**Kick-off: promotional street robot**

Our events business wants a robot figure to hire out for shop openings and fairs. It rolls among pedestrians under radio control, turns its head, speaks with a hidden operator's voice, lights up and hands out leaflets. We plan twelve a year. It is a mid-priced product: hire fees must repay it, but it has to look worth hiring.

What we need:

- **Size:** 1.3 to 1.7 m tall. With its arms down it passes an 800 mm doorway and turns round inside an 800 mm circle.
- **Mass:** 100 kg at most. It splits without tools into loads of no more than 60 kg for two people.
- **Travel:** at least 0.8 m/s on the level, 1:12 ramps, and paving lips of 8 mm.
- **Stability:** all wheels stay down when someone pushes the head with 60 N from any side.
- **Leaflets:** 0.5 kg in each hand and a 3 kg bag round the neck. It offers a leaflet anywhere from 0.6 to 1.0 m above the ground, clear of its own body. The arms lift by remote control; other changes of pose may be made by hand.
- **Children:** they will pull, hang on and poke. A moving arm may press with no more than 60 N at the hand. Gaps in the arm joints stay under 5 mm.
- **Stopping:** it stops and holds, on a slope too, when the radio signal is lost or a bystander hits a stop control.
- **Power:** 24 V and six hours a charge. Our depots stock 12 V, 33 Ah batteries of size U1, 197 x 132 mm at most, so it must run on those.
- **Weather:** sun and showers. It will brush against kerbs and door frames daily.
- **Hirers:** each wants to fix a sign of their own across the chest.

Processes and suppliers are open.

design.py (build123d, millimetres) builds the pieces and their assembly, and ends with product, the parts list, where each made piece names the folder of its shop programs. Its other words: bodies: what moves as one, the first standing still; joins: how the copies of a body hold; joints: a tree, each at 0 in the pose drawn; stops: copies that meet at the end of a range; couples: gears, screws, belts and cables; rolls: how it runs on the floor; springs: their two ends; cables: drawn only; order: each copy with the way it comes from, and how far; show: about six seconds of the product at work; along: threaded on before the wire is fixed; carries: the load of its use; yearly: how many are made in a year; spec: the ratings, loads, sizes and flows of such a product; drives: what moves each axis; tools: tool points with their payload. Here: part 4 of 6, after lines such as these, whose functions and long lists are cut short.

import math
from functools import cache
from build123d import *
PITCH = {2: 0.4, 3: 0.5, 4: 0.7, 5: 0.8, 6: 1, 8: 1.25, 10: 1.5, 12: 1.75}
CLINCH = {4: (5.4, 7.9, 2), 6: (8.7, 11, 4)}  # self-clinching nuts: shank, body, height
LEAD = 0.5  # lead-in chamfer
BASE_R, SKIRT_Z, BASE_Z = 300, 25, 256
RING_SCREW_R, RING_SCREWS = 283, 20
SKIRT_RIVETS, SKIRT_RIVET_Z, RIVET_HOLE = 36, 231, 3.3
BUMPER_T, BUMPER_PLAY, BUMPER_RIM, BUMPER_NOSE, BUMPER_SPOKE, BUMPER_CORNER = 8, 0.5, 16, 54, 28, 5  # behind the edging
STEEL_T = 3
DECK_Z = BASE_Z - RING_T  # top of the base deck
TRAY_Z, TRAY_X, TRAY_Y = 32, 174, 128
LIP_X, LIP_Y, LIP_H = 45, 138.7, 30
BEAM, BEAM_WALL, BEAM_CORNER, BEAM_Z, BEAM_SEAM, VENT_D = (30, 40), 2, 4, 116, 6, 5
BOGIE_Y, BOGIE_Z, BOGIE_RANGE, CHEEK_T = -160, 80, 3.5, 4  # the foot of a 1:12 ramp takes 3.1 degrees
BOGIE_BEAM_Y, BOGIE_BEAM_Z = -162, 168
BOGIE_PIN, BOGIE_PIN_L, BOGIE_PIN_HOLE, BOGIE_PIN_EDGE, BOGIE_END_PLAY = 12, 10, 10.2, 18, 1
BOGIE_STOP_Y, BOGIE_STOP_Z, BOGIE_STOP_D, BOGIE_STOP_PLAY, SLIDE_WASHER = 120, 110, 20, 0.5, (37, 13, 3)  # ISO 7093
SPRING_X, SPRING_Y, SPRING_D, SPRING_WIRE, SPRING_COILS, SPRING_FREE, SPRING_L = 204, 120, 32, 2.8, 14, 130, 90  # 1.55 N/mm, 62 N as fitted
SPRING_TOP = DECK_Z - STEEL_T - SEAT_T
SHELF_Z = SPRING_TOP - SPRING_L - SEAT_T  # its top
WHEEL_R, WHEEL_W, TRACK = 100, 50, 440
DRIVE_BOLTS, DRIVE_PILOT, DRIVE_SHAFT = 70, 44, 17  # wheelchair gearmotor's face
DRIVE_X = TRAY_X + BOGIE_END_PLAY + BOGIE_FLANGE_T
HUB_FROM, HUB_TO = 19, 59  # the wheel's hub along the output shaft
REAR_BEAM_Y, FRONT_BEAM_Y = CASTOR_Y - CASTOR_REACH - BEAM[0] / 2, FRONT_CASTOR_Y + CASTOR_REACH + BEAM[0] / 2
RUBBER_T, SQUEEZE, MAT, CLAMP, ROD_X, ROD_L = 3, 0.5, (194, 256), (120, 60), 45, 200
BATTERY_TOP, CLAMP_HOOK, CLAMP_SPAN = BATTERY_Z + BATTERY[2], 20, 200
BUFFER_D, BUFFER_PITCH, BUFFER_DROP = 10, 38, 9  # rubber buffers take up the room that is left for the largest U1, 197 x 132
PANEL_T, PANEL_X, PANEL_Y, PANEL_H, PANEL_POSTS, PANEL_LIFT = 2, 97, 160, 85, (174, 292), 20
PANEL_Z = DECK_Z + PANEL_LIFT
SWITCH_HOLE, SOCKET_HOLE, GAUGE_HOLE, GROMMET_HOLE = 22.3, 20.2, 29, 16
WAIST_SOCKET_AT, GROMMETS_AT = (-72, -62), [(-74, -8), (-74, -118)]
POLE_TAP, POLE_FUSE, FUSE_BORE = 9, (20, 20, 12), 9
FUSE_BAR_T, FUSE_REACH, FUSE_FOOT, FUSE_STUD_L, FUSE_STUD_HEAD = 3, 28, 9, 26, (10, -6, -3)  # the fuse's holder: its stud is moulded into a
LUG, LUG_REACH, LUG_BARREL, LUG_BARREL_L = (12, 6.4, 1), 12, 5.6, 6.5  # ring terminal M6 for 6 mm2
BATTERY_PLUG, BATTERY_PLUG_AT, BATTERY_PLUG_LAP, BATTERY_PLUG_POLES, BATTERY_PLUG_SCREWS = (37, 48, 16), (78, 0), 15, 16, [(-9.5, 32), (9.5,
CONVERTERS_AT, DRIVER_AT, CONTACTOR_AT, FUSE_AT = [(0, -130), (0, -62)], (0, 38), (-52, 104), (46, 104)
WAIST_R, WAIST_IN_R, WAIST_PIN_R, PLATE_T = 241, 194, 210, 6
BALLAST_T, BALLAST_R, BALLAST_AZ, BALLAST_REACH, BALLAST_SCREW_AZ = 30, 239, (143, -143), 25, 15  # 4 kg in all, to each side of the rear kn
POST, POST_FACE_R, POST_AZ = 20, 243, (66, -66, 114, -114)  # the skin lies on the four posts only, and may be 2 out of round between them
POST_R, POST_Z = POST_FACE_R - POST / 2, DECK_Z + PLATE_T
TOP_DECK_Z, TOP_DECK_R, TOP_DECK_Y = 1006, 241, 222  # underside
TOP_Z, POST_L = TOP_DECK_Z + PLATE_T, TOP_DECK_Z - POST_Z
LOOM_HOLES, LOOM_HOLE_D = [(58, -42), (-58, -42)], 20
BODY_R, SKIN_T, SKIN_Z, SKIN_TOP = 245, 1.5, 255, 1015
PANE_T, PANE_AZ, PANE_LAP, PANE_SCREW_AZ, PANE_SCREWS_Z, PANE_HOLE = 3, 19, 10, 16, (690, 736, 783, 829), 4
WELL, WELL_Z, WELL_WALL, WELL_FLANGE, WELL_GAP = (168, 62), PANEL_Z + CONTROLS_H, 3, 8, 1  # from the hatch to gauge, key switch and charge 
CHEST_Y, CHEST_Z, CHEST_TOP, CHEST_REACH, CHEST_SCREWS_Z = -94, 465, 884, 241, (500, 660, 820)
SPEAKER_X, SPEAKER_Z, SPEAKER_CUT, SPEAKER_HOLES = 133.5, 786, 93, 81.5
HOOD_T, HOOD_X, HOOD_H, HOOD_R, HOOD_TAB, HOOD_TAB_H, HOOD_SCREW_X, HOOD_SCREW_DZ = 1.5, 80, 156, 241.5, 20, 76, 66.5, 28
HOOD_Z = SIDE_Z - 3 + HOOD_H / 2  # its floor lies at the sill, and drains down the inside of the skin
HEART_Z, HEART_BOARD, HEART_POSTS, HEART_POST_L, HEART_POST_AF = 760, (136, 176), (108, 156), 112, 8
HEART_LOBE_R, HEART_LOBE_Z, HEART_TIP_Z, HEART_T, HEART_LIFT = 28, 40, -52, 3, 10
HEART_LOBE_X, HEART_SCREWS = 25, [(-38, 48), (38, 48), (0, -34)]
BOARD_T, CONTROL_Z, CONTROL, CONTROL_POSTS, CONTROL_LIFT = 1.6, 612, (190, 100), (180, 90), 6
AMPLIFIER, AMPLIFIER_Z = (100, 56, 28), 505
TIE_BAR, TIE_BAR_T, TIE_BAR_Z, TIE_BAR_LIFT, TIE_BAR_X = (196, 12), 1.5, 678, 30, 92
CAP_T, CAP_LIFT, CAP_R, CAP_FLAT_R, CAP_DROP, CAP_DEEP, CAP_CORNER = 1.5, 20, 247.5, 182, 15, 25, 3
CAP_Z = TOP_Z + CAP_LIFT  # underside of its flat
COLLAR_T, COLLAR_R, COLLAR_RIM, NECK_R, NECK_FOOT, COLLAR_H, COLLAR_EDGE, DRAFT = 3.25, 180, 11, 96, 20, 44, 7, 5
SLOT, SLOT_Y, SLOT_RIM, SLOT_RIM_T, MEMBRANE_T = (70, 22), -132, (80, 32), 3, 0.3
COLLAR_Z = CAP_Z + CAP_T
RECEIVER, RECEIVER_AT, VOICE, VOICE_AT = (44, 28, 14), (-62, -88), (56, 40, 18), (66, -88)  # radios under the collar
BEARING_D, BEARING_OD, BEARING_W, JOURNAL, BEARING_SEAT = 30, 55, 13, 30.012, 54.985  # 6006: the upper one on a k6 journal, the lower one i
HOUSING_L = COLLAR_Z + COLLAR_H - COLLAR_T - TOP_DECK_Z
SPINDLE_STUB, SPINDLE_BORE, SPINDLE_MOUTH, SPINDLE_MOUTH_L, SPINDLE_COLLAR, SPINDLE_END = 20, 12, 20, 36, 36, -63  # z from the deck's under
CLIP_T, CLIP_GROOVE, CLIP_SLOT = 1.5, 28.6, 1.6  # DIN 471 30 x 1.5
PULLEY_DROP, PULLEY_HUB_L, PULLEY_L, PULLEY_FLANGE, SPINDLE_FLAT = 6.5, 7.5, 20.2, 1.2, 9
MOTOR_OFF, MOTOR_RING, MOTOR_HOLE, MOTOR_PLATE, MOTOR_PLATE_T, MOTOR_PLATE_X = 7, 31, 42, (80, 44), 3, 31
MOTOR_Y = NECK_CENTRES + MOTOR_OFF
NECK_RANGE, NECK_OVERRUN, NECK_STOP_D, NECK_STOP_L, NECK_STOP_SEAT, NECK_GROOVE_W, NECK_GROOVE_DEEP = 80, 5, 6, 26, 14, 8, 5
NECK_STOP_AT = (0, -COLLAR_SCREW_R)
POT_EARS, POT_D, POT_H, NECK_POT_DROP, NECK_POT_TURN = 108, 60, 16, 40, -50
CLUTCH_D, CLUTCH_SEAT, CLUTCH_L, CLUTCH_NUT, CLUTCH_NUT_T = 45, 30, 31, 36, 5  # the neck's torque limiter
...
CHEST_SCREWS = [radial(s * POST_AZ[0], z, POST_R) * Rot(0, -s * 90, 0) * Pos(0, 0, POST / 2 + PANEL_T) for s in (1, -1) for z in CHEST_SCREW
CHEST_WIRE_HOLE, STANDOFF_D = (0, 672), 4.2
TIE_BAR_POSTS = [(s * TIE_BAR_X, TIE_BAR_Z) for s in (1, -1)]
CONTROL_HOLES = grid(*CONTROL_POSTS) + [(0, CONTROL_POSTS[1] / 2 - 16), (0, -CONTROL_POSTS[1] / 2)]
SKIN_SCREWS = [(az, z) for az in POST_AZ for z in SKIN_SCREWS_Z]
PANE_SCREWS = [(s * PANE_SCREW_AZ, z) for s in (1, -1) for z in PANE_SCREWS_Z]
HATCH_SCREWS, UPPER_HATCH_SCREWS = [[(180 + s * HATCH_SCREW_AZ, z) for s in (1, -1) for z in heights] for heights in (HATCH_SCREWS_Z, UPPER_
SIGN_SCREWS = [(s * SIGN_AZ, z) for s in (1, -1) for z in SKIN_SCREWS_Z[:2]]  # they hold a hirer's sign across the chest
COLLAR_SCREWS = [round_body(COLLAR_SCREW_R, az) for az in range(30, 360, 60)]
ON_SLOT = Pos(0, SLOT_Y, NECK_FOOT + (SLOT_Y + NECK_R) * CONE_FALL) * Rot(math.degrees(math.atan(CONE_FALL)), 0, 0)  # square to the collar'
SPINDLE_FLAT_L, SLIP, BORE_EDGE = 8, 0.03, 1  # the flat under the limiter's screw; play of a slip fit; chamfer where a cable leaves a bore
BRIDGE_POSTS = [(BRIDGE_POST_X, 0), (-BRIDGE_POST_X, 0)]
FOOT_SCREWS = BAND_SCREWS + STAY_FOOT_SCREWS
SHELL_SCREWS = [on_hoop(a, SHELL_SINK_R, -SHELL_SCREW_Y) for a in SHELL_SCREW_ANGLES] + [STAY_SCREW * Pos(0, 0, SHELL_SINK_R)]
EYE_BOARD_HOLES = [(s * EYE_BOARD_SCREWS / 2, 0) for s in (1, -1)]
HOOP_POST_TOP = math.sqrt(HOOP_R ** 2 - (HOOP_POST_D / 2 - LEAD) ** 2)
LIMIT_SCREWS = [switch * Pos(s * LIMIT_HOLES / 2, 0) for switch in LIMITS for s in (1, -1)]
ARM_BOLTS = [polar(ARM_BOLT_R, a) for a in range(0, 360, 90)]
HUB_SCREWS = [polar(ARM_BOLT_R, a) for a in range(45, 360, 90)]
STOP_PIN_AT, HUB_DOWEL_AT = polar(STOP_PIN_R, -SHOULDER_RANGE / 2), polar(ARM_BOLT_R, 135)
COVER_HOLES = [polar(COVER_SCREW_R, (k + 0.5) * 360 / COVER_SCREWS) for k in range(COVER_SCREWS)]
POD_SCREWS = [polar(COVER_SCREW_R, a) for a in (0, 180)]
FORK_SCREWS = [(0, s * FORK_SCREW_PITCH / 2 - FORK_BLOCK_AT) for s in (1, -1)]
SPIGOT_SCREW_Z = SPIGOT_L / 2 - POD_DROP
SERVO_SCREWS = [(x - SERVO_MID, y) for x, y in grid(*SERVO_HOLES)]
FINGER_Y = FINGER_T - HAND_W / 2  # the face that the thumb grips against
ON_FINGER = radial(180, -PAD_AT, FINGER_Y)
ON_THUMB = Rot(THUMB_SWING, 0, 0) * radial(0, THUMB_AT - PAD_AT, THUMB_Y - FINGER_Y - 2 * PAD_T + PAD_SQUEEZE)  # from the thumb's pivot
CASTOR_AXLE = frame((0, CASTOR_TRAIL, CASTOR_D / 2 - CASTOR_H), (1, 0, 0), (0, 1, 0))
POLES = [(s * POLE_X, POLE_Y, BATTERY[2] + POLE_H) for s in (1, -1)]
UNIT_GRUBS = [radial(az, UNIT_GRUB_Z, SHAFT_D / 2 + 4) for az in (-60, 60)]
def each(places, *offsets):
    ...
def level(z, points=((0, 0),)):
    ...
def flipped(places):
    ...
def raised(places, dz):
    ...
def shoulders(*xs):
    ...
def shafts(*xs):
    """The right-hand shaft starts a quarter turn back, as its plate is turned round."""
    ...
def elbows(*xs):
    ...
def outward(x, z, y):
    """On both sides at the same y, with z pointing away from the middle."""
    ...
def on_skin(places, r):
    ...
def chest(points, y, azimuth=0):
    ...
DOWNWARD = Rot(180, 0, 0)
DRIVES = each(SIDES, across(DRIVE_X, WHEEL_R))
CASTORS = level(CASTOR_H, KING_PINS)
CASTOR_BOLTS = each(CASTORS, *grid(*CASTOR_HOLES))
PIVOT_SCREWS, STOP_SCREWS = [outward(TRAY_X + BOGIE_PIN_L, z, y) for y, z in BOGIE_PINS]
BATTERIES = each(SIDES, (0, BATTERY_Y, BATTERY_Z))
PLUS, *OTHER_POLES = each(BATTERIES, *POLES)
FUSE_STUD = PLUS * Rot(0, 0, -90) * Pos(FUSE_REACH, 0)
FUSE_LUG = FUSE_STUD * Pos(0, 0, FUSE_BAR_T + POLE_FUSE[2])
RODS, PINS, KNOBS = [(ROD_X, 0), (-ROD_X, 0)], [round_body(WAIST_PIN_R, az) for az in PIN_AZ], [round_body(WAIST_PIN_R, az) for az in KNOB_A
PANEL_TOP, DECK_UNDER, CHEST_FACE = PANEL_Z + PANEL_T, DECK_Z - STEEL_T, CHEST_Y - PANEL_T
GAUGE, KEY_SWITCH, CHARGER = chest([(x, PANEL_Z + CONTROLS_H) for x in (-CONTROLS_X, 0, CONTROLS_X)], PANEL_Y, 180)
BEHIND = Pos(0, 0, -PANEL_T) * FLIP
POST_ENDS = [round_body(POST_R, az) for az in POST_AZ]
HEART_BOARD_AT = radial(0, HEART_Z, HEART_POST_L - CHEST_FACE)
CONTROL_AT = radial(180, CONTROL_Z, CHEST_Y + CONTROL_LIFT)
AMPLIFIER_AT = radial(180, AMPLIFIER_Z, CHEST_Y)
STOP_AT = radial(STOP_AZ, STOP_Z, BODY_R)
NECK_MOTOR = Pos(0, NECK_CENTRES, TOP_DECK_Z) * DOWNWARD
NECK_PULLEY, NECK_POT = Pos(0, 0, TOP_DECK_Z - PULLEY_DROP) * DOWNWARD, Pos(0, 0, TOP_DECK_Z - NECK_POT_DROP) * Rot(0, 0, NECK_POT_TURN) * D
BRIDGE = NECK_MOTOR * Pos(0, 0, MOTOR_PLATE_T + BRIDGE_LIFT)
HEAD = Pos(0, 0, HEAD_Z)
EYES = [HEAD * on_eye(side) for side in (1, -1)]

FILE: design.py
HOOP_OUT = HOOP_R + HOOP_T
HOOP_NUTS = [HEAD * on_hoop(a, HOOP_OUT + t) for a, t in zip(HOOP_POST_ANGLES, (EAR_T, EAR_T, WASHER[6][2]))]
OUTER_UNITS, INNER_UNITS = [flipped(shoulders(x - BRACKET_T)) for x in (OUTER_X, INNER_X)]
UNIT_EARS = [(UNIT_BOLTS / 2, 0), (-UNIT_BOLTS / 2, 0)]
WORMS = each(shoulders(INNER_X - BRACKET_T), (0, -CHAIN_CENTRES))
WORM_BOXES = [place * Rot(0, 0, s * WORM_TILT) for place, s in zip(WORMS, (1, -1))]  # both motors lean to the back
PINIONS = each(shoulders(CHAIN_X), Pos(0, -CHAIN_CENTRES) * Rot(0, 0, 180))
SHOULDER_POTS = each(shoulders(INNER_X - BRACKET_T - SHOULDER_POT_LIFT), Rot(0, 0, POT_TILT) * DOWNWARD)
POT_GRUB, POT_SCREWS = radial(180, POT_H + POT_HUB_L / 2, SHAFT_D / 2 + 4), [(s * POT_EARS / 2, 0, EAR_SHEET) for s in (1, -1)]
ARMS = [Pos(s * ARM_X, 0, SHOULDER_Z) for s in (1, -1)]
FOREARMS = each(ARMS, Pos(0, 0, -UPPER_L) * Rot(-ELBOW_BEND, 0, 0))
THUMB_PIVOTS = each(FOREARMS, (0, THUMB_Y, -THUMB_AT))
THUMBS = [pivot * Rot(-shut, 0, 0) for pivot, shut in zip(THUMB_PIVOTS, (THUMB_SWING, 0))]
SERVO_SEAT = frame((FORE_SPAR_T / 2, 0, 0), (1, 0, 0), (0, 0, -1))
SERVOS = each(THUMB_PIVOTS, SERVO_SEAT)
STACK_X = FORK_X + PRESSURE_T  # under the elbow's disc springs
POD_OUT = ARM_X + POD_W / 2
SLOT_AT, HEAD_PLUG_Z = Pos(0, 0, COLLAR_Z) * ON_SLOT, FOOT_Z + 2

AT = {
    # chassis
    "Tray": level(TRAY_Z),
    "Front beam": [across(-CASTOR_BEAM_L / 2, BEAM_Z, FRONT_BEAM_Y)],
    "Rear beam": [across(-CASTOR_BEAM_L / 2, BEAM_Z, REAR_BEAM_Y)],
    "Base deck": level(DECK_UNDER),
    "Skirt": level(SKIRT_Z),
    "Skirt band": level(0),
    "Skirt rivet": [radial(az, SKIRT_RIVET_Z, BASE_R) for az in SKIRT_RIVETS_AZ],
    "Skirt edging": level(SKIRT_Z),
    "Bumper ring": level(TRAY_Z - BUMPER_T),
    "Bumper screw": flipped(level(TRAY_Z - BUMPER_T, BUMPER_SCREWS)),
    "Bumper nut": level(TRAY_Z + STEEL_T, BUMPER_SCREWS),
    "Top ring": level(DECK_Z),
    "Ring screw": level(BASE_Z, [polar(RING_SCREW_R, k * 360 / RING_SCREWS) for k in range(RING_SCREWS)]),
    "Waist pin": level(DECK_Z, PINS),
    "Pin nut": flipped(level(DECK_UNDER, PINS)),
    "Knob nut": flipped(level(DECK_UNDER, KNOBS)),
    # bogie, wheels and castors
    "Bogie beam": [across(-BOGIE_BEAM_L / 2, BOGIE_BEAM_Z, BOGIE_BEAM_Y)],
    "Bogie cheek": [across(x, WHEEL_R) for x in (DRIVE_X, -DRIVE_X - CHEEK_T)],
    "Bogie bush": flipped(outward(DRIVE_X, BOGIE_Z, BOGIE_Y)),
    "Bogie screw": PIVOT_SCREWS,
    "Stop screw": STOP_SCREWS,
    "Stop sleeve": raised(STOP_SCREWS, SLIDE_WASHER[2] - BOGIE_PIN_L),
    "Slide washer": raised(STOP_SCREWS, -BOGIE_PIN_L),
    "Spring shelf": [place * side for place, side in zip(level(SHELF_Z - CHEEK_T, SPRINGS), SIDES)],
    "Lower spring seat": level(SHELF_Z, SPRINGS),
    "Upper spring seat": flipped(level(DECK_UNDER, SPRINGS)),
    "Bogie spring": level(SPRING_TOP - SPRING_L, SPRINGS),
    "Bogie nut": flipped(raised(PIVOT_SCREWS + STOP_SCREWS, -BOGIE_PIN_L - STEEL_T)),
    "Wheel motor": DRIVES,
    "Wheel shaft": DRIVES,
    "Wheel motor bolt": each(raised(DRIVES, CHEEK_T), *grid(DRIVE_BOLTS, DRIVE_BOLTS)),
    "Wheel key": raised(DRIVES, DRIVE_KEY_Z),
    "Wheel": DRIVES,
    "Tyre": DRIVES,
    "Wheel washer": raised(DRIVES, HUB_TO),
    "Wheel nut": raised(DRIVES, HUB_TO + WASHER[12][2]),
    "Castor arm": CASTORS[:1] + each(CASTORS[1:], SIDES[1]),
    "Castor plate": CASTORS,
    "Castor fork": CASTORS,
    "Castor wheel": each(CASTORS, CASTOR_AXLE),
    "Castor screw": flipped(raised(CASTOR_BOLTS, -CASTOR_SHEET)),
    "Castor nut": raised(CASTOR_BOLTS, STEEL_T),
    # batteries and power panel
    "Battery mat": level(TRAY_Z + STEEL_T),
    "Battery": BATTERIES,
    "Pole fuse bar": [FUSE_STUD],
    "Pole fuse insulator": [FUSE_STUD],
    "Pole fuse stud": [FUSE_STUD],
    "Pole fuse screw": raised([PLUS], FUSE_BAR_T),
    "Pole fuse": raised([FUSE_STUD], FUSE_BAR_T),
    "Pole fuse lug": [FUSE_LUG],
    "Pole fuse nut": raised([FUSE_LUG], LUG[2]),
    "Pole screw": OTHER_POLES,
    "Tray buffer": each(SIDES, *chest([(s * BUFFER_PITCH / 2, TRAY_Z + LIP_H - BUFFER_DROP) for s in (1, -1)], STEEL_T - LIP_Y)),
    "Clamp buffer": each(SIDES, *[across(CLAMP_SPAN / 2, BATTERY_TOP - BUFFER_DROP, s * BUFFER_PITCH / 2) for s in (1, -1)]),
    "Battery pad": level(BATTERY_TOP - SQUEEZE / 2),
    "Battery clamp": level(BATTERY_TOP + RUBBER_T - SQUEEZE),
    "Rod nut": flipped(level(TRAY_Z, RODS)),
    "Battery rod": level(TRAY_Z - CLINCH[6][2] + ROD_L, RODS),
    "Wing nut": level(BATTERY_TOP + RUBBER_T - SQUEEZE + STEEL_T, RODS),
    "Panel stand-off": level(DECK_Z, grid(*PANEL_POSTS)),
    "Panel stand-off nut": flipped(level(DECK_UNDER, grid(*PANEL_POSTS))),
    "Power panel": level(PANEL_Z),
    "Panel screw": level(PANEL_TOP, grid(*PANEL_POSTS)),
    "Converter": level(PANEL_TOP, CONVERTERS_AT),
    "Wheel driver": level(PANEL_TOP, [DRIVER_AT]),
    "Contactor": level(PANEL_TOP, [CONTACTOR_AT]),
    "Fuse holder": level(PANEL_TOP, [FUSE_AT]),
    "Unit screw": level(PANEL_TOP + EAR_SHEET, POWER_SCREWS),
    "Panel grommet": level(PANEL_TOP, GROMMETS_AT),
    "Battery socket": level(PANEL_TOP, [BATTERY_PLUG_AT]),
    "Battery socket screw": level(PANEL_TOP + BATTERY_PLUG[2], BATTERY_SOCKET_SCREWS),
    "Battery plug": level(PANEL_TOP, [BATTERY_PLUG_AT]),
    "Battery gauge": [GAUGE],
    "Gauge nut": [GAUGE * BEHIND],
    "Key switch": [KEY_SWITCH],
    "Key switch contacts": [KEY_SWITCH * BEHIND],
    "Charge socket": [CHARGER],
    "Charge socket nut": [CHARGER * BEHIND],
    "Waist socket": level(PANEL_Z, [WAIST_SOCKET_AT]),
    "Waist socket nut": level(PANEL_TOP, [WAIST_SOCKET_AT]),
    "Waist plug": level(PANEL_Z, [WAIST_SOCKET_AT]),
    # torso frame and chest
    "Waist ring": level(DECK_Z),
    "Waist knob": level(POST_Z, KNOBS),
    "Torso post": [Rot(0, 0, az) * Pos(0, -POST_R, POST_Z) for az in POST_AZ],
    "Post foot screw": flipped(level(DECK_Z, POST_ENDS)),
    "Ballast": [Rot(0, 0, az) * Pos(0, 0, POST_Z) for az in BALLAST_AZ],
    "Ballast screw": flipped(level(DECK_Z, BALLAST_SCREWS)),
    "Post head screw": level(TOP_Z, POST_ENDS),
    "Top deck": level(TOP_DECK_Z),
    "Chest panel": level(0),
    "Chest screw": CHEST_SCREWS,
    "Deck grommet": level(TOP_Z, LOOM_HOLES),
    "Chest grommet": chest([CHEST_WIRE_HOLE], CHEST_FACE),
    "Speaker": chest([(s * SPEAKER_X, SPEAKER_Z) for s in (1, -1)], CHEST_FACE),
    "Speaker grille": chest([(s * SPEAKER_X, SPEAKER_Z) for s in (1, -1)], CHEST_FACE - SPEAKER_FLANGE),
    "Grille trim": chest([(s * SPEAKER_X, SPEAKER_Z) for s in (1, -1)], CHEST_FACE - SPEAKER_FLANGE - GRILLE_T),
    "Speaker screw": chest(SPEAKER_SCREWS, CHEST_FACE - SPEAKER_FLANGE - GRILLE_T),
    "Speaker hood": each(level(HOOD_Z), Location(), FLIP),
    "Hood screw": chest(HOOD_SCREWS, CHEST_FACE - HOOD_T),
    "Heart post": chest([(x, HEART_Z + z) for x, z in grid(*HEART_POSTS)], CHEST_FACE),
    "Heart post screw": chest([(x, HEART_Z + z) for x, z in grid(*HEART_POSTS)], CHEST_Y, 180),
    "Heart board": [HEART_BOARD_AT],
    "Heart board screw": each([HEART_BOARD_AT * Pos(0, 0, BOARD_T)], *grid(*HEART_POSTS)),
    "Heart spacer": each([HEART_BOARD_AT * Pos(0, 0, BOARD_T)], *HEART_SCREWS),
    "Heart spacer screw": flipped(each([HEART_BOARD_AT], *HEART_SCREWS)),
    "Heart": [HEART_BOARD_AT * Pos(0, 0, BOARD_T + HEART_LIFT)],
    "Heart screw": each([HEART_BOARD_AT * Pos(0, 0, BOARD_T + HEART_LIFT + HEART_T)], *HEART_SCREWS),
    "Control stand-off": each([CONTROL_AT * Pos(0, 0, -CONTROL_LIFT - PANEL_T)], *CONTROL_HOLES),
    "Control board": [CONTROL_AT],
    "Control screw": each([CONTROL_AT * Pos(0, 0, BOARD_T)], *CONTROL_HOLES),
    "Tie bar stand-off": chest(TIE_BAR_POSTS, CHEST_Y, 180),
    "Tie bar nut": chest(TIE_BAR_POSTS, CHEST_FACE),
    "Tie bar": chest([(0, TIE_BAR_Z)], CHEST_Y + TIE_BAR_LIFT, 180),
    "Tie bar screw": chest(TIE_BAR_POSTS, CHEST_Y + TIE_BAR_LIFT + TIE_BAR_T, 180),
    "Amplifier": [AMPLIFIER_AT],
    "Amplifier screw": each([AMPLIFIER_AT * Pos(0, 0, EAR_SHEET)], *ears(AMPLIFIER)),
    "Receiver": level(TOP_Z, [RECEIVER_AT]),
    "Voice radio": level(TOP_Z, [VOICE_AT]),
    "Radio screw": level(TOP_Z + EAR_SHEET, RADIO_SCREWS),
    "Microphone": level(TOP_Z, [(0, SLOT_Y)]),
    # skin
    "Body skin": level(0),
    "Skin screw": on_skin(SKIN_SCREWS, BODY_R),
    "Pane": level(0),
    "Pane rivet": on_skin(PANE_SCREWS, BODY_R),
    "Pane washer": flipped(on_skin(PANE_SCREWS, BODY_R - SKIN_T - PANE_T)),
    "Hatch": level(0),
    "Hatch well": level(WELL_Z),
    "Hatch nut": flipped(on_skin(HATCH_SCREWS + UPPER_HATCH_SCREWS, BODY_R - SKIN_T)),
    "Hatch screw": on_skin(HATCH_SCREWS, BODY_R + SKIN_T),
    "Upper hatch": level(0),
    "Upper hatch screw": on_skin(UPPER_HATCH_SCREWS, BODY_R + SKIN_T),
    "Sign nut": flipped(on_skin(SIGN_SCREWS, BODY_R - SKIN_T)),
    "Sign washer": on_skin(SIGN_SCREWS, BODY_R),
    "Sign screw": on_skin(SIGN_SCREWS, BODY_R + LARGE_WASHER[2]),
    "Stop button": [STOP_AT],
    "Stop button contacts": [STOP_AT * Pos(0, 0, -SKIN_T - STOP_SAG) * FLIP],
    "Cap stand-off": level(TOP_Z, CAP_POSTS),
    "Shoulder cap": flipped(level(CAP_Z)),
    "Cap screw": level(COLLAR_Z, CAP_POSTS),
    "Collar gasket": level(COLLAR_Z),
    "Collar": level(COLLAR_Z),
    "Slot rim": [SLOT_AT],
    "Membrane": raised([SLOT_AT], SLOT_RIM_T),
    "Collar screw": level(COLLAR_Z + COLLAR_H, COLLAR_SCREWS),
    "Neck felt": level(COLLAR_Z + COLLAR_H - TRIM_GAP),
    # neck
    "Neck housing": level(TOP_DECK_Z),
    "Neck housing screw": level(TOP_Z + PLATE_T, HOUSING_SCREWS),
    "Neck bearing outer ring": [Pos(0, 0, TOP_DECK_Z + z) for z in (0, HOUSING_L - BEARING_W)],
    "Neck bearing inner ring": [Pos(0, 0, TOP_DECK_Z + z) for z in (0, HOUSING_L - BEARING_W)],
    "Neck spindle": level(TOP_DECK_Z),
    "Neck circlip": level(TOP_DECK_Z - CLIP_T),
    "Neck limiter": [NECK_PULLEY],
    "Neck pulley": [NECK_PULLEY],
    "Neck pulley screw": [NECK_PULLEY * radial(180, PULLEY_HUB_L / 2, SPINDLE_FLAT + 12)],
    "Neck stop pin": level(TOP_DECK_Z + HOUSING_L - NECK_STOP_SEAT, [NECK_STOP_AT]),
    "Neck belt": level(TOP_DECK_Z - PULLEY_DROP - (PULLEY_HUB_L + PULLEY_L) / 2),
    "Neck motor": [NECK_MOTOR],
    "Neck motor shaft": [NECK_MOTOR],
    "Motor pulley": [NECK_MOTOR * Pos(0, 0, PULLEY_DROP)],
    "Motor pulley screw": [NECK_MOTOR * radial(180, PULLEY_DROP + PULLEY_HUB_L / 2, GEARMOTOR_SHAFT / 2 - 0.5 + 4)],
    "Motor plate": level(TOP_DECK_Z - MOTOR_PLATE_T, [(0, MOTOR_Y)]),
    "Neck motor screw": flipped(each(level(TOP_DECK_Z - MOTOR_PLATE_T, [(0, MOTOR_Y)]), *MOTOR_SCREWS)),
    "Motor plate screw": flipped(level(TOP_DECK_Z - MOTOR_PLATE_T, MOTOR_PLATE_SCREWS)),
    "Tail pin": raised([NECK_MOTOR], GEARMOTOR_OUT),
    "Bridge post": each(raised([NECK_MOTOR], MOTOR_PLATE_T), *BRIDGE_POSTS),
    "Bridge post screw": flipped(each([NECK_MOTOR], *BRIDGE_POSTS)),
    "Motor bridge": [BRIDGE],
    "Tail bearing outer ring": [BRIDGE],
    "Tail bearing inner ring": [BRIDGE],
    "Bridge screw": each(raised([BRIDGE], TAIL_W), *BRIDGE_POSTS),
    "Neck pot stand-off": flipped(level(TOP_DECK_Z, NECK_POT_POSTS)),
    "Neck pot": [NECK_POT],
    "Neck pot rotor": [NECK_POT],
    "Neck pot screw": each([NECK_POT], *POT_SCREWS),
    "Neck pot set screw": [NECK_POT * POT_GRUB],
    # head
    "Head foot": level(FOOT_Z),
    "Head lock screw": [radial(HEAD_LOCK_AZ, FOOT_Z + HEAD_LOCK_Z, FOOT_HUB / 2)],
    "Head plug": level(HEAD_PLUG_Z),
    "Head ring": [HEAD],
    "Head stay": each([HEAD], *SIDES),
    "Stay washer": each(each([HEAD], *SIDES), STAY_SCREW * Pos(0, 0, STAY_R)),
    "Head foot screw": level(FOOT_Z + FOOT_T + BAND_T, FOOT_SCREWS),
    "Face shell": [HEAD],
    "Back shell": [HEAD * SIDES[1]],
    "Shell screw": each(each([HEAD], *SIDES), *SHELL_SCREWS),
    "Eye barrel": EYES,
    "Eye barrel screw": flipped(raised(each(EYES, *EYE_SCREWS), HEAD_R - HEAD_T)),
    "Eye spacer": each(raised(EYES, EYE_FLOOR), *EYE_BOARD_HOLES),
    "Eye board": raised(EYES, EYE_FLOOR + EYE_BOARD_LIFT),
    "Eye board screw": each(raised(EYES, EYE_FLOOR + EYE_BOARD_LIFT + BOARD_T), *EYE_BOARD_HOLES),
    "Eye lens": raised(EYES, EYE_FLOOR),
    "Hoop post": [HEAD * on_hoop(a, 0) for a in HOOP_POST_ANGLES],
    "Hoop post screw": flipped([HEAD * on_hoop(a, math.sqrt((BAND_R - BAND_T) ** 2 - (BUTTON[6][0] / 2) ** 2)) for a in HOOP_POST_ANGLES]),
    "Hoop": [HEAD],
    "Hoop stud": raised(HOOP_NUTS, 6),
    "Ear disc": raised(HOOP_NUTS[:2], -EAR_T),
    "Crown washer": raised(HOOP_NUTS[2:], -WASHER[6][2]),
    "Dome nut": HOOP_NUTS,
    # shoulder drives
    "Outer plate": each(SIDES, (OUTER_X, 0, SHOULDER_Z)),
    "Inner plate": each(SIDES, (INNER_X, 0, SHOULDER_Z)),
    "Outer plate nut": flipped(each(SIDES, *[(OUTER_X - BRACKET_NUT_X, y, TOP_DECK_Z - BRACKET_T) for y in BRACKET_NUTS_Y])),
    "Inner plate nut": flipped(each(SIDES, *[(INNER_X - BRACKET_NUT_X, y, TOP_DECK_Z - BRACKET_T) for y in BRACKET_NUTS_Y])),
    "Plate screw": level(TOP_Z, BRACKET_SCREWS),
    "Outer bearing": OUTER_UNITS,
    "Outer bearing ring": OUTER_UNITS,
    "Outer bearing set screw": each(OUTER_UNITS, *UNIT_GRUBS),
    "Outer bearing bolt": each(shoulders(OUTER_X), *UNIT_EARS),
    "Outer bearing washer": each(raised(OUTER_UNITS, UNIT_FLANGE), *UNIT_EARS),
    "Outer bearing nut": each(raised(OUTER_UNITS, UNIT_FLANGE + WASHER[10][2]), *UNIT_EARS),
    "Inner bearing": INNER_UNITS,
    "Inner bearing ring": INNER_UNITS,
    "Inner bearing set screw": each(INNER_UNITS, *UNIT_GRUBS),
    "Inner bearing bolt": each(shoulders(INNER_X), *UNIT_EARS),
    "Inner bearing washer": each(raised(INNER_UNITS, UNIT_FLANGE), *UNIT_EARS),
    "Inner bearing nut": each(raised(INNER_UNITS, UNIT_FLANGE + WASHER[10][2]), *UNIT_EARS),
    "Shoulder shaft": shafts(FLANGE_X),
    "Flange key": shafts(KEYS_X[0]),
    "Limiter key": shafts(KEYS_X[1]),
    "Shoulder flange": shafts(FLANGE_X),
    "Flange set screw": each(shafts(FLANGE_X), radial(FLANGE_GRUB_AZ, FLANGE_GRUB_Z, (SHAFT_D - SLIP) / 2 + 16)),
    "Stop pin": each(shafts(OUTER_X - BRACKET_T + LEAD), STOP_PIN_AT),
    "Limit switch": each(shoulders(OUTER_X), LIMITS[0] * Pos(0, 0, LIMIT_T) * FLIP, LIMITS[1]),  # the cam's ramps come from each lever's hinge
    "Limit switch screw": each(shoulders(OUTER_X + LIMIT_T), *LIMIT_SCREWS),
    "Torque limiter": shafts(CHAIN_X),
    "Limiter sprocket": shoulders(CHAIN_X),
    "Limiter set screw": each(shafts(CHAIN_X), radial(0, LIMITER_GRUB_Z, SHAFT_D / 2 + 6)),
    "Chain": each(shoulders(CHAIN_X), Rot(0, 0, 180)),
    "Shoulder motor": WORM_BOXES,
    "Shoulder motor shaft": WORMS,
    "Shoulder motor screw": each(raised(WORM_BOXES, BRACKET_T), *grid(WORM_HOLES, WORM_HOLES)),
    "Pinion key": raised(WORMS, WORM_KEY_Z),
    "Pinion": PINIONS,
    "Pinion set screw": each(PINIONS, radial(180, 2 - PINION_HUB_L, WORM_SHAFT / 2 + 4)),
    "Shoulder pot stand-off": flipped(each(shoulders(INNER_X - BRACKET_T), *POT_POSTS)),
    "Shoulder pot": SHOULDER_POTS,
    "Shoulder pot rotor": SHOULDER_POTS,
    "Shoulder pot screw": each(SHOULDER_POTS, *POT_SCREWS),
    "Shoulder pot set screw": each(SHOULDER_POTS, POT_GRUB),
    # upper arms
    "Hub washer": shoulders(HUB_DISC_X - SEAL_T),
    "Shoulder hub": shafts(FLANGE_X),
    "Hub dowel": each(shafts(FLANGE_X - HUB_DOWEL_L / 2), HUB_DOWEL_AT),
    "Arm plug": shoulders(ARM_PLUG_X),
    "Upper spar": [across(x, SHOULDER_Z) for x in (SPAR_X, -SPAR_X - SPAR_T)],
    "Outer spar": [across(x, SHOULDER_Z) for x in (FORK_X - SPAR_T, -FORK_X)],
    "Fork ring": shoulders(SPAR_X + SPAR_T),
    "Fork block": raised(ARMS, -FORK_BLOCK_AT - FORK_BLOCK_L / 2),
    "Fork screw": each(shoulders(FORK_X), *FORK_SCREWS),
    "Fork nut": flipped(each(shoulders(SPAR_X), *FORK_SCREWS)),
    "Elbow stop pin": each([across(x, SHOULDER_Z) for x in (SPAR_X, -FORK_X)], ELBOW_STOP_AT),
    "Shoulder spool": shoulders(FORK_X),
    "Cable bush": each(shoulders(FORK_X), radial(SPOOL_WIRE_AZ, SPOOL_WIRE_Z, SPOOL_D / 2)),
    "Hub screw": each(shoulders(FORK_X + SPOOL_FLOOR), *HUB_SCREWS),
    "Arm screw": each(shoulders(FORK_X + SPOOL_FLOOR), *ARM_BOLTS),
    "Shoulder housing": each(SIDES, ARMS[0]),
    "Housing screw": each(shoulders(POD_OUT), *POD_SCREWS),
    "Shoulder cover": shoulders(POD_OUT),
    "Cover screw": each(shoulders(POD_OUT + COVER_T), *COVER_HOLES),
    "Upper arm": ARMS,

    "Spigot screw": flipped(each(shoulders(POD_OUT - POD_W), (SPIGOT_SCREW_Y, SPIGOT_SCREW_Z), (-SPIGOT_SCREW_Y, SPIGOT_SCREW_Z))),
    "Inner friction washer": elbows(SPAR_X + SPAR_T),
    "Outer friction washer": elbows(ARM_X + FORE_SPAR_T / 2),
    "Pressure washer": elbows(FORK_X),
    "Disc spring": each(elbows(STACK_X), *[Pos(0, 0, (k + k % 2) * DISC_SPRING[3]) * Rot(0, k * 180, 0) for k in range(DISC_SPRINGS)]),
    "Elbow screw": elbows(STACK_X + DISC_SPRINGS * DISC_SPRING[3]),
    "Elbow nut": flipped(elbows(SPAR_X)),
    # forearms and hands
    "Elbow bush": elbows(ARM_X - ELBOW_BUSH_L / 2),
    "Forearm spar": FOREARMS,
    "Forearm": FOREARMS,
    "Wrist screw": flipped(each(FOREARMS, *[(0, y, -WRIST_L) for y in WRIST_SCREWS_Y])),
    "Servo": SERVOS,
    "Servo screw": each(raised(SERVOS, SERVO_EAR_T), *SERVO_SCREWS),
    "Wrist plug": each(FOREARMS, (-FORE_SPAR_T / 2, WRIST_WIRE[1], -WRIST_PLUG_AT)),
    "Hand": FOREARMS,
    "Finger pad": each(FOREARMS, ON_FINGER),
    "Finger screw": each(FOREARMS, *[radial(180, -d, FINGER_Y) for d in FINGER_SCREWS]),
    "Servo horn": each(THUMBS, SERVO_SEAT),
    "Thumb": THUMBS,
    "Thumb pad": each(THUMBS, ON_THUMB),
    "Horn screw": each(THUMBS, across(HORN_LUG[1], 0)),
    "Thumb insert": flipped(each(THUMBS, across(IDLER_LUG[0], 0))),
    "Thumb pivot": flipped(each(THUMBS, across(IDLER_LUG[0] - THUMB_PIN_L, 0))),
}


# ---------------------------------------------------------------- pieces
STEEL, SHEET, PLATE, PEARL = "mild steel S235", "aluminium 5052-H32", "aluminium 6061-T6", "#dcdcd6 paint"


def made(folder, material, finish):
    return {"folder": folder, "material": material, "finish": finish}


def steel(name):
    return {"bought": name}


def stainless(name):
    return {"bought": name, "material": "stainless steel A2", "finish": "stainless steel"}


def unit(name, material, finish, grams, *threads):
    return {"bought": name, "material": material, "finish": finish, "grams": grams} | ({"threads": list(threads)} if threads else {})


def tapping(d, start, end, pitch=None):
    return {"male": False, "d": d, "pitch": pitch or PITCH[d], "from": list(start), "to": list(end)}


def stud(d, start, end, pitch=None):
    return tapping(d, start, end, pitch) | {"male": True}


def grub(d, z, bore, hub):
    return tapping(d, (0, bore / 2, z), (0, hub / 2, z))


def standoff(length):
    return unit(f"brass hexagon standoff M4 x {length} with a stud of 8", "brass", "brass", 0.36 * length,
                stud(4, (0, 0, 0), (0, 0, -8)), tapping(4, (0, 0, length), (0, 0, length - 8)))


def spacer(length):
    return unit(f"brass hexagon spacer M3 x {length}, tapped through", "brass", "brass", round(0.17 * length, 1), tapping(3, (0, 0, 0), (0, 0, length)))


def hard_dowel(d, length):
    return unit(f"hardened dowel pin {d} x {length} to DIN 6325, 60 HRC", "bearing steel 100Cr6", "steel", round(0.0061 * d * d * length, 1))


def shoulder_screw(shank, length, grams):
    d, thread = SHOULDER_SCREW[shank][2:]
    return unit(f"socket shoulder screw {shank} x {length} with thread M{d}", "alloy steel 12.9", "blackened steel", grams, stud(d, (0, 0, -length), (0, 0, -length - thread)))


def point(place, x=0, y=0, z=0):
    return [round(v, 3) for v in (place * Pos(x, y, z)).position]


WHEEL_MOTOR = "wheelchair gear motor 24 V 120 W, worm 32:1, 95 rpm, 12 N m, braked"
DRIVE_WHEEL = "drive wheel 200 x 50, solid tyre, bore 17 with keyway"
CASTOR = "swivel castor 75 x 25 on a four-hole plate, 100 high, 75 kg"
GAUGE_NAME, KEY_NAME = "battery gauge 24 V, panel mounted", "key switch for a 22 mm hole, on and off, 10 A"
CHARGER_NAME, WAIST_NAME = "charge socket 24 V 8 A, 3 poles with drive inhibit", "GX aviation connector, 20 mm panel socket, 14 pins, 5 A"
STOP_NAME, NECK_BEARING = "latching emergency stop switch for a 22 mm hole, 2 NC contacts, 10 A", "sealed ball bearing 6006-2RS, 30 x 55 x 13"
GEARMOTOR, WORM_MOTOR = "gear motor 37 mm, 12 V, 35 rpm, 0.7 N m, 2 N m at stall", "worm gear motor 12 V, 15 rpm, 5 N m, self-locking"
LIMITER, SERVO_NAME = "friction torque limiter set to 11 N m, bore 20, with sprocket 05B-1 of 33 teeth", "standard hobby servo 5 V, 2 N m, with overload protection and a double metal horn"
POT_NAME, UNIT_NAME = "hollow-shaft potentiometer 10 k, bore 20, on a flexible tether", "two-bolt flange bearing UCFL204, bore 20"
NECK_LIMITER, TAIL_BEARING = "friction torque limiter set to 2.1 N m, bore 20, with timing pulley HTD 3M of 60 teeth", "sealed ball bearing 626-2RS, 6 x 19 x 6"
SWITCH_STUD, SWITCH_NUT = stud(22, (0, 0, -0.5), (0, 0, -16), 1.5), tapping(22, (0, 0, 0), (0, 0, 14), 1.5)
GROMMET = unit("rubber grommet for a 16 mm hole, 16 x 12, 2 mm panel", "rubber", "black rubber", 1.4) | {"flexible": True}
POT, POT_ROTOR = unit(POT_NAME, "pa6", "blue plastic", 42), unit(POT_NAME, "brass", "brass", 18, grub(3, POT_H + POT_HUB_L / 2, SHAFT_D, POT_HUB))
FLANGE_UNIT = unit(UNIT_NAME, "cast iron", "green paint", 388)
FLANGE_UNIT_RING = unit(UNIT_NAME, "bearing steel 100Cr6", "steel", 72, *[tapping(6, point(place), point(place, z=-4)) for place in UNIT_GRUBS])
BATTERY_PLUG_NAME = "two-pole battery connector 50 A, touch-proof, a mating pair"
POLE_HOLDER = "holder for a battery terminal fuse, 58 V: tinned copper bar with an insulated M6 stud"
GRILLE_NAME = "pressed steel grille for a 4 inch loudspeaker, with a bright trim ring"
BOGIE_SCREW = shoulder_screw(BOGIE_PIN, BOGIE_PIN_L, 33)
SHAFT_KEY = unit("parallel key DIN6885 A 6 x 6 x 22, steel C45", "steel C45", "steel", 5.9)

PIECES = {
    "Tray": made("tray", STEEL, "dark grey paint"),
    "Front beam": made("castor_beam", STEEL, "dark grey paint"),
    "Rear beam": made("castor_beam", STEEL, "dark grey paint"),
    "Base deck": made("base_deck", STEEL, "dark grey paint"),
    "Skirt": made("skirt", SHEET, "polished aluminium"),
    "Skirt band": made("skirt_band", SHEET, "aluminium"),
    "Skirt rivet": unit("blind rivet 3.2 x 8, dome, aluminium, grip 3.5 to 5", "aluminium", "aluminium", 0.4) | {"set": True},
    "Skirt edging": unit("rubber edge trim, U section 4.5 x 9 for 1.5 mm sheet, 1.9 m", "rubber EPDM", "black rubber", 66),
    "Bumper ring": made("bumper_ring", PLATE, "aluminium"),
    "Bumper screw": steel("ISO10642 M6x16"),
    "Bumper nut": steel("CLINCH M6"),
    "Top ring": made("top_ring", SHEET, "polished aluminium"),
    "Ring screw": stainless("ISO7380 M3x6"),
    "Waist pin": made("waist_pin", "stainless steel 303", "stainless steel"),
    "Pin nut": steel("ISO7040 M6"),
    "Knob nut": steel("CLINCH M6"),
    "Bogie beam": made("bogie_beam", STEEL, "dark grey paint"),
    "Bogie cheek": made("bogie_cheek", STEEL, "dark grey paint"),
    "Bogie bush": unit("flanged sintered bush 12 x 18 x 8, flange 24 x 3", "sintered bronze", "bronze", 11.4),
    "Bogie screw": BOGIE_SCREW,
    "Stop screw": BOGIE_SCREW,
    "Stop sleeve": unit("polyurethane buffer sleeve 12 x 20 x 7, 90 Shore A", "TPU", "black rubber", 1.7),
    "Slide washer": unit("large polyamide washer 13 x 37 x 3", "pa6", "white plastic", 3.2),
    "Spring shelf": made("spring_shelf", STEEL, "dark grey paint"),
    "Lower spring seat": made("spring_seat", "acetal (POM)", "black plastic"),
    "Upper spring seat": made("spring_seat", "acetal (POM)", "black plastic"),
    "Bogie spring": made("bogie_spring", "stainless steel 304", "stainless steel"),
    "Bogie nut": steel("ISO7040 M10"),
    "Wheel motor": unit(WHEEL_MOTOR, "aluminium", "black paint", 3300, *[tapping(8, (x, y, 0), (x, y, -DRIVE_TAP)) for x, y in grid(DRIVE_BOLTS, DRIVE_BOLTS)]),
    "Wheel shaft": unit(WHEEL_MOTOR, "steel", "steel", 300, stud(12, (0, 0, HUB_TO - LEAD), (0, 0, DRIVE_END))),
    "Wheel motor bolt": steel("ISO4017 M8x16"),
    "Wheel key": unit("round-ended key 5 x 5 x 25 to DIN 6885", "steel C45", "steel", 4.7),
    "Wheel": unit(DRIVE_WHEEL, "aluminium", "aluminium", 520),
    "Tyre": unit(DRIVE_WHEEL, "rubber", "black rubber", 480),
    "Wheel washer": steel("ISO7089 M12"),
    "Wheel nut": steel("ISO7040 M12"),
    "Castor arm": made("castor_arm", STEEL, "dark grey paint"),
    "Castor plate": unit(CASTOR, "zinc steel", "zinc steel", 153),
    "Castor fork": unit(CASTOR, "zinc steel", "zinc steel", 194),
    "Castor wheel": unit(CASTOR, "rubber", "grey", 87),
    "Castor screw": steel("ISO7380 M8x16"),
    "Castor nut": steel("ISO7040 M8"),
    "Battery mat": made("battery_mat", "rubber", "black rubber"),
    "Battery": unit("gel battery 12 V 33 Ah, size U1", "lead in an ABS case", "grey plastic", 11000, *[tapping(6, (x, y, z), (x, y, z - POLE_TAP)) for x, y, z in POLES]),
    "Pole fuse bar": unit(POLE_HOLDER, "copper", "nickel", 23),
    "Pole fuse insulator": unit(POLE_HOLDER, "pa6, glass-filled", "black plastic", 5),
    "Pole fuse stud": unit(POLE_HOLDER, "stainless steel A2", "stainless steel", 8, stud(6, (0, 0, FUSE_BAR_T + POLE_FUSE[2] / 2), (0, 0, FUSE_STUD_L))),
    "Pole fuse screw": stainless("ISO7380 M6x10"),
    "Pole fuse": unit("battery terminal fuse 40 A, 58 V, for an insulated M6 stud", "pa6", "red plastic", 20),
    "Pole fuse lug": unit("crimp ring terminal M6 for 6 mm2, 48 A", "copper", "nickel", 2),
    "Pole fuse nut": stainless("ISO7040 M6"),
    "Pole screw": stainless("ISO7380 M6x8"),
    "Tray buffer": {"bought": "FOOT 10x3"},
    "Clamp buffer": {"bought": "FOOT 10x3"},
    "Battery pad": made("battery_pad", "rubber", "black rubber"),
    "Battery clamp": made("battery_clamp", STEEL, "dark grey paint"),
    "Rod nut": steel("CLINCH M6"),
    "Battery rod": steel("ROD M6x200"),
    "Wing nut": steel("DIN315 M6"),
    "Panel stand-off": standoff(PANEL_LIFT),
    "Panel stand-off nut": steel("ISO10511 M4"),
    "Power panel": made("power_panel", SHEET, "aluminium"),
    "Panel screw": steel("ISO7380 M4x8"),
    "Converter": unit("DC-DC converter 24 V to 12 V, 15 A, with fuse", "aluminium", "aluminium", 130),
    "Wheel driver": unit("dual motor driver 24 V, 2 x 25 A, with current limit, ramp and brake outputs", "aluminium", "black paint", 130),
    "Contactor": unit("DC contactor 24 V 80 A, coil 12 V, with terminal covers", "pa6", "black plastic", 140),
    "Fuse holder": unit("bolt-down fuse holder with a fuse of 25 A and two of 10 A, with terminal cover", "pa6", "red plastic", 35),
    "Unit screw": steel("TAPPING 4.2x9.5"),
    "Panel grommet": GROMMET,
    "Battery socket": unit(BATTERY_PLUG_NAME, "pc", "red plastic", 36),
    "Battery socket screw": steel("TAPPING 2.9x22"),
    "Battery plug": unit(BATTERY_PLUG_NAME, "pc", "red plastic", 36),
    "Battery gauge": unit(GAUGE_NAME, "pa6", "black plastic", 22, stud(GAUGE_HOLE - 0.5, (0, 0, 0), (0, 0, -14), 1.5)),
    "Gauge nut": unit(GAUGE_NAME, "pa6", "black plastic", 2, tapping(GAUGE_HOLE - 0.5, (0, 0, 0), (0, 0, 3), 1.5)),
    "Key switch": unit(KEY_NAME, "zinc alloy", "chrome", 36, SWITCH_STUD),
    "Key switch contacts": unit(KEY_NAME, "pa6", "grey plastic", 23, SWITCH_NUT),
    "Charge socket": unit(CHARGER_NAME, "zinc alloy", "nickel", 20, stud(20, (0, 0, 0), (0, 0, -12), 1)),
    "Charge socket nut": unit(CHARGER_NAME, "brass", "nickel", 3, tapping(20, (0, 0, 0), (0, 0, 3), 1)),
    "Waist socket": unit(WAIST_NAME, "zinc alloy", "nickel", 20, stud(20, (0, 0, 0), (0, 0, 13), 1)),
    "Waist socket nut": unit(WAIST_NAME, "brass", "nickel", 3, tapping(20, (0, 0, 0), (0, 0, 3), 1)),
    "Waist plug": unit("GX aviation plug GX20-14, 14 contacts, 5 A", "zinc alloy", "nickel", 42, tapping(20, (0, 0, 5.5), (0, 0, 13), 1)),
    "Waist ring": made("waist_ring", PLATE, "aluminium"),
    "Waist knob": unit("star knob 32, M6x16 stud, DIN 6336", "pa6", "black plastic", 16, stud(6, (0, 0, 0), (0, 0, -16))),
    "Torso post": made("torso_post", PLATE, "aluminium"),
    "Post foot screw": steel("ISO10642 M6x20"),
    "Ballast": made("ballast", STEEL, "dark grey paint"),
    "Ballast screw": steel("ISO10642 M6x20"),
    "Post head screw": steel("ISO7380 M6x20"),
    "Top deck": made("top_deck", PLATE, "aluminium"),
    "Chest panel": made("chest_panel", SHEET, "black paint"),
    "Chest screw": steel("ISO7380 M4x16"),
    "Deck grommet": unit("rubber grommet for a 20 mm hole, 20 x 16, 6 mm panel", "rubber", "black rubber", 2.2) | {"flexible": True},
    "Chest grommet": GROMMET,
    "Speaker": unit("weatherproof loudspeaker 4 inch, 4 ohm, 15 W", "steel", "dark grey paint", 272),
    "Speaker grille": unit(GRILLE_NAME, "steel", "black paint", 42),
    "Grille trim": unit(GRILLE_NAME, "abs", "chrome", 6),
    "Speaker screw": steel("TAPPING 4.2x13"),
    "Speaker hood": made("speaker_hood", SHEET, "black paint"),
    "Hood screw": steel("TAPPING 4.2x9.5"),
    "Heart post": made("heart_post", PLATE, "aluminium"),
    "Heart post screw": steel("ISO7380 M4x8"),
    "Heart board": made("heart_board", "FR4", "black plastic"),
    "Heart board screw": steel("ISO7380 M4x8"),
    "Heart spacer": spacer(HEART_LIFT),
    "Heart spacer screw": steel("ISO7380 M3x6"),
    "Heart": made("heart", "acrylic", "#d01818 plastic"),
    "Heart screw": steel("ISO7380 M3x8"),
    "Control stand-off": steel("STANDOFF M3x8"),
    "Control board": made("control_board", "FR4", "green plastic"),
    "Control screw": steel("ISO7380 M3x6"),
    "Tie bar stand-off": standoff(TIE_BAR_LIFT),
    "Tie bar nut": steel("ISO10511 M4"),
    "Tie bar": made("tie_bar", SHEET, "aluminium"),
    "Tie bar screw": steel("ISO7380 M4x8"),
    "Amplifier": unit("audio amplifier 12 V, 2 x 15 W", "aluminium", "black paint", 160),
    "Amplifier screw": steel("TAPPING 4.2x9.5"),
    "Receiver": unit("radio control receiver 5 V, 12 channels, with fail-safe", "abs", "black plastic", 18),
    "Voice radio": unit("full-duplex voice transceiver 12 V", "abs", "black plastic", 45),
    "Radio screw": steel("ISO7380 M4x8"),
    "Microphone": unit("electret microphone in a stud-mounted case", "aluminium", "black paint", 6, stud(4, (0, 0, 0), (0, 0, -PLATE_T))),
    "Body skin": made("body_skin", SHEET, "polished aluminium"),
    "Skin screw": stainless("ISO7380 M5x16"),
    "Pane": made("pane", "acrylic", "clear"),
    "Pane rivet": unit("blind rivet 3.2 x 8, dome, aluminium, grip 3.5 to 5", "aluminium", "aluminium", 0.4) | {"set": True},
    "Pane washer": stainless("ISO7089 M3"),
    "Hatch": made("hatch", SHEET, "polished aluminium"),
    "Hatch well": made("hatch_well", "PETG", "black plastic"),
    "Hatch nut": steel("CLINCH M4"),
    "Hatch screw": unit("knurled thumb screw M4 x 8, with collar, head 16 x 9.5", "stainless steel 303", "stainless steel", 8.3, stud(4, (0, 0, 0), (0, 0, -8))),
    "Upper hatch": made("upper_hatch", SHEET, "polished aluminium"),
    "Upper hatch screw": stainless("ISO7380 M4x8"),
    "Sign nut": steel("CLINCH M4"),
    "Sign washer": unit("large washer ISO7093 M4, 12 x 1", "stainless steel A2", "blackened steel", 0.8),
    "Sign screw": stainless("ISO7380 M4x8") | {"finish": "blackened steel"},
    "Stop button": unit(STOP_NAME, "pa6", "red plastic", 28, SWITCH_STUD),
    "Stop button contacts": unit(STOP_NAME, "pa6", "grey plastic", 32, SWITCH_NUT),
    "Cap stand-off": standoff(CAP_LIFT),
    "Shoulder cap": made("shoulder_cap", "aluminium 3003-H14", "polished aluminium"),
    "Cap screw": steel("ISO7380 M4x8"),
    "Collar gasket": made("collar_gasket", "foam", "black rubber"),
    "Collar": made("collar", "ABS", PEARL),
    "Slot rim": made("slot_rim", "ASA", PEARL),
    "Membrane": unit("self-adhesive acoustic vent 70 x 22, rainproof polyester cloth", "PET", "black plastic", 0.3) | {"flexible": True},
    "Collar screw": steel("ISO7380 M4x10"),
    "Neck felt": made("neck_felt", "felt", "black felt"),
    "Neck housing": made("neck_housing", PLATE, "aluminium"),
    "Neck housing screw": steel("ISO4762 M4x12"),
    "Neck bearing outer ring": unit(NECK_BEARING, "bearing steel 100Cr6", "steel", 75),
    "Neck bearing inner ring": unit(NECK_BEARING, "bearing steel 100Cr6", "steel", 41),
    "Neck spindle": made("neck_spindle", "steel C45", "steel"),
    "Neck circlip": unit("shaft circlip DIN 471 30 x 1.5, groove 28.6 x 1.6", "spring steel", "blackened steel", 3.2) | {"flexible": True},
    "Neck limiter": unit(NECK_LIMITER, "steel", "blackened steel", 190, grub(5, PULLEY_HUB_L / 2, SPINDLE_STUB, CLUTCH_D)),
    "Neck pulley": unit(NECK_LIMITER, "aluminium 6061", "aluminium", 61),
    "Neck pulley screw": steel("ISO4026 M5x12"),
    "Neck stop pin": hard_dowel(NECK_STOP_D, NECK_STOP_L),
    "Neck belt": unit("timing belt round-tooth 3 mm, 9 wide, endless, 300 long, 100 teeth", "rubber", "black rubber", 6) | {"flexible": True},
    "Neck motor": unit(GEARMOTOR, "steel", "zinc steel", 163, *[tapping(3, (x, y - MOTOR_OFF, 0), (x, y - MOTOR_OFF, -4)) for x, y in [polar(MOTOR_RING / 2, a) for a in range(30, 360, 60)]]),
    "Neck motor shaft": unit(GEARMOTOR, "steel", "steel", 7),
    "Motor pulley": unit("timing pulley HTD 3M, 20 teeth, 9 mm belt, bore 6", "aluminium 6061", "aluminium", 11, grub(3, PULLEY_HUB_L / 2, GEARMOTOR_SHAFT, PULLEY_HUB)),
    "Motor pulley screw": steel("ISO4026 M3x4"),
    "Motor plate": made("motor_plate", SHEET, "aluminium"),
    "Neck motor screw": steel("ISO7380 M3x6"),
    "Motor plate screw": steel("ISO7380 M4x8"),
    "Tail pin": unit("parallel pin 6 h8 x 14 to ISO 2338", "steel", "steel", 3.1),
    "Bridge post": spacer(BRIDGE_LIFT),
    "Bridge post screw": stainless("ISO10642 M3x8"),
    "Motor bridge": made("motor_bridge", PLATE, "aluminium"),
    "Tail bearing outer ring": unit(TAIL_BEARING, "bearing steel 100Cr6", "steel", 6),
    "Tail bearing inner ring": unit(TAIL_BEARING, "bearing steel 100Cr6", "steel", 2.4),
    "Bridge screw": steel("ISO7380 M3x12"),
    "Neck pot stand-off": standoff(NECK_POT_DROP),
    "Neck pot": POT,
    "Neck pot rotor": POT_ROTOR,
    "Neck pot screw": steel("ISO7380 M4x8"),
    "Neck pot set screw": steel("ISO4026 M3x4"),
    "Head foot": made("head_foot", PLATE, "aluminium"),
    "Head lock screw": unit("dog-point socket set screw M6 x 10 to ISO 4028", "alloy steel 12.9", "blackened steel", 1.5, stud(6, (0, 0, 0), (0, 0, DOG_L - HEAD_LOCK_L))),
    "Head plug": unit("in-line plug and socket, 4 poles, 3 A, keyed", "pa6", "black plastic", 6),
    "Head ring": made("head_ring", SHEET, "aluminium"),
    "Head stay": made("head_stay", STEEL, "zinc steel"),
    "Stay washer": {"bought": "NYLON M3"},  # seats the round shell on the flat tab
    "Head foot screw": steel("ISO7380 M4x10"),
    "Face shell": made("face_shell", "ABS", PEARL),
    "Back shell": made("back_shell", "ABS", PEARL),
    "Shell screw": stainless("ISO10642 M3x8"),
    "Eye barrel": made("eye_barrel", PLATE, "polished aluminium"),
    "Eye barrel screw": steel("ISO7380 M4x10"),
    "Eye spacer": unit("aluminium round spacer M3 x 3, plain, outside 6", "aluminium", "aluminium", 0.2),
    "Eye board": made("eye_board", "FR4", "white plastic"),
    "Eye board screw": steel("ISO7380 M3x10"),
    "Eye lens": unit("blue signal lamp lens 86 x 40", "pc", "#1560b8 plastic", 34),
    "Hoop post": made("hoop_post", PLATE, "polished aluminium") | {"threads": [tapping(6, (0, 0, BAND_R), (0, 0, HOOP_POST_TOP))]},
    "Hoop post screw": steel("ISO7380 M6x16"),
    "Hoop": made("hoop", SHEET, "polished aluminium"),
    "Hoop stud": steel("ROD M6x25"),
    "Ear disc": made("ear_disc", SHEET, "polished aluminium"),
    "Crown washer": stainless("ISO7089 M6"),
    "Dome nut": stainless("DIN1587 M6"),
    "Outer plate": made("outer_plate", STEEL, "zinc steel"),
    "Inner plate": made("inner_plate", STEEL, "zinc steel"),
    "Outer plate nut": steel("CLINCH M6"),
    "Inner plate nut": steel("CLINCH M6"),
    "Plate screw": steel("ISO7380 M6x16"),
    "Outer bearing": FLANGE_UNIT,
    "Outer bearing ring": FLANGE_UNIT_RING,
    "Outer bearing set screw": steel("ISO4026 M6x4"),
    "Outer bearing bolt": steel("ISO7380 M10x35"),
    "Outer bearing washer": steel("ISO7089 M10"),
    "Outer bearing nut": steel("ISO7040 M10"),
    "Inner bearing": FLANGE_UNIT,
    "Inner bearing ring": FLANGE_UNIT_RING,
    "Inner bearing set screw": steel("ISO4026 M6x4"),
    "Inner bearing bolt": steel("ISO7380 M10x35"),
    "Inner bearing washer": steel("ISO7089 M10"),
    "Inner bearing nut": steel("ISO7040 M10"),
    "Shoulder shaft": made("shoulder_shaft", "steel C45", "steel"),
    "Flange key": SHAFT_KEY,
    "Limiter key": SHAFT_KEY,
    "Shoulder flange": made("shoulder_flange", PLATE, "aluminium"),
    "Flange set screw": steel("ISO4026 M8x16"),
    "Stop pin": hard_dowel(STOP_PIN_D, STOP_PIN_L),
    "Limit switch": unit("microswitch 20 x 10, 5 A, short roller lever, trips after 1.2 of 2.4 mm", "pa6", "black plastic", 2),
    "Limit switch screw": steel("ISO7045 M2x10"),
    "Torque limiter": unit(LIMITER, "steel", "blackened steel", 420, tapping(5, (0, -SHAFT_D / 2, LIMITER_GRUB_Z), (0, -LIMITER_HUB / 2, LIMITER_GRUB_Z))),
    "Limiter sprocket": unit(LIMITER, "steel C45", "steel", 93),
    "Limiter set screw": steel("ISO4026 M5x6"),
    "Chain": unit("roller chain 05B-1, simplex, 46 pitches", "steel", "grey steel", 66),
    "Shoulder motor": unit(WORM_MOTOR, "zinc alloy", "zinc steel", 620, *[tapping(5, (x, y, 0), (x, y, -WORM_TAP)) for x, y in grid(WORM_HOLES, WORM_HOLES)]),
    "Shoulder motor shaft": unit(WORM_MOTOR, "steel", "steel", 20),
    "Shoulder motor screw": steel("ISO7380 M5x10"),
    "Pinion key": unit("round-ended key 3 x 3 x 12 to DIN 6885", "steel C45", "steel", 0.8),
    "Pinion": unit("sprocket 05B-1, 11 teeth, bore 10 with keyway", "steel C45", "steel", 24, grub(4, 2 - PINION_HUB_L, WORM_SHAFT, PINION_HUB)),
    "Pinion set screw": steel("ISO4026 M4x4"),
    "Shoulder pot stand-off": standoff(SHOULDER_POT_LIFT),
    "Shoulder pot": POT,
    "Shoulder pot rotor": POT_ROTOR,
    "Shoulder pot screw": steel("ISO7380 M4x8"),
    "Shoulder pot set screw": steel("ISO4026 M3x4"),
    "Hub washer": made("hub_washer", "felt", "black felt"),
    "Shoulder hub": made("shoulder_hub", PLATE, "aluminium"),
    "Hub dowel": hard_dowel(HUB_DOWEL_D, HUB_DOWEL_L),
    "Arm plug": unit("in-line plug and socket, 3 poles, 4 A, keyed, 9 across", "pa6", "black plastic", 5),
    "Upper spar": made("upper_spar", PLATE, "aluminium"),
    "Outer spar": made("outer_spar", PLATE, "aluminium"),
    "Fork ring": made("fork_ring", PLATE, "aluminium"),
    "Fork block": made("fork_block", PLATE, "aluminium"),
    "Fork screw": steel("ISO4762 M6x40"),
    "Fork nut": steel("ISO7040 M6"),
    "Elbow stop pin": hard_dowel(ELBOW_STOP_D, ELBOW_STOP_L),
    "Shoulder spool": made("shoulder_spool", PLATE, "aluminium"),
    "Cable bush": unit("push-in rubber cable bush for a 14 mm hole, bore 10", "rubber", "black rubber", 0.7),
    "Hub screw": steel("ISO4762 M4x45"),
    "Arm screw": steel("ISO4762 M6x100"),
    "Shoulder housing": made("shoulder_housing", "ASA", PEARL),
    "Housing screw": stainless("ISO10642 M3x8"),
    "Shoulder cover": made("shoulder_cover", SHEET, PEARL),
    "Cover screw": stainless("ISO7380 M3x10"),
    "Upper arm": made("upper_arm", "ASA", PEARL),
    "Spigot screw": stainless("TAPPING 2.9x9.5"),
    "Inner friction washer": made("friction_washer", "cork", "cork"),  # 660 N on both washers hold 9 N m
    "Outer friction washer": made("friction_washer", "cork", "cork"),
    "Pressure washer": made("pressure_washer", "stainless steel 304", "stainless steel"),
    "Disc spring": unit("disc spring 20 x 10.2 x 0.8 to DIN 2093, free height 1.35, 660 N as fitted", "spring steel 51CrV4", "blackened steel", 1.5),
    "Elbow screw": shoulder_screw(ELBOW_PIN, ELBOW_PIN_L, 32),
    "Elbow nut": steel("ISO4035 M8"),
    "Elbow bush": unit("sintered bronze bush 10 x 13 x 12", "sintered bronze", "bronze", 4.5),
    "Forearm spar": made("forearm_spar", PLATE, PEARL),
    "Forearm": made("forearm", "ASA", PEARL),
    "Wrist screw": steel("ISO7380 M3x12"),
    "Servo": unit(SERVO_NAME, "pa6, glass-filled", "black plastic", 59),
    "Servo screw": steel("ISO7380 M4x8"),
    "Wrist plug": unit("servo plug and socket, 3 poles, 3 A, keyed", "pa6", "black plastic", 1),
    "Hand": made("hand", "ASA", PEARL),
    "Finger pad": made("grip_pad", "foam", "grey"),
    "Finger screw": stainless("ISO7380 M3x10"),
    "Servo horn": unit(SERVO_NAME, "aluminium", "aluminium", 3, tapping(3, (0, 0, HORN_TOP), (0, 0, HORN_TOP - 6))),
    "Thumb": made("thumb", "ASA", PEARL),
    "Thumb pad": made("grip_pad", "foam", "grey"),
    "Horn screw": stainless("ISO7380 M3x10"),
    "Thumb insert": {"bought": "INSERT M3x4"},
    "Thumb pivot": shoulder_screw(THUMB_PIN, THUMB_PIN_L, 1.7),
}


# ---------------------------------------------------------------- bodies, joins and joints
def copies(*names, side=None, of=2):
    """All copies of these pieces, or those of one side (0 left, 1 right) or of one of the three castors."""
    return [f"{name}-{k + 1}" for name in names for k in range(len(AT[name])) if side in (None, of * k // len(AT[name]))]


def joined(name, to, how):
    """Each copy of a piece to its copy of another."""
    others = copies(to)
    return [[copy, others[k * len(others) // len(AT[name])], how] for k, copy in enumerate(copies(name))]


def hinge(name, on, moves, place, axis, **more):
    return {"name": name, "type": "hinge", "on": on, "moves": moves, "at": point(place), "axis": axis, **more}


HANDS, CORNERS, LIFT, PLUMB = ("left", "right"), ("rear", "left", "right"), [-1, 0, 0], [0, 0, 1]
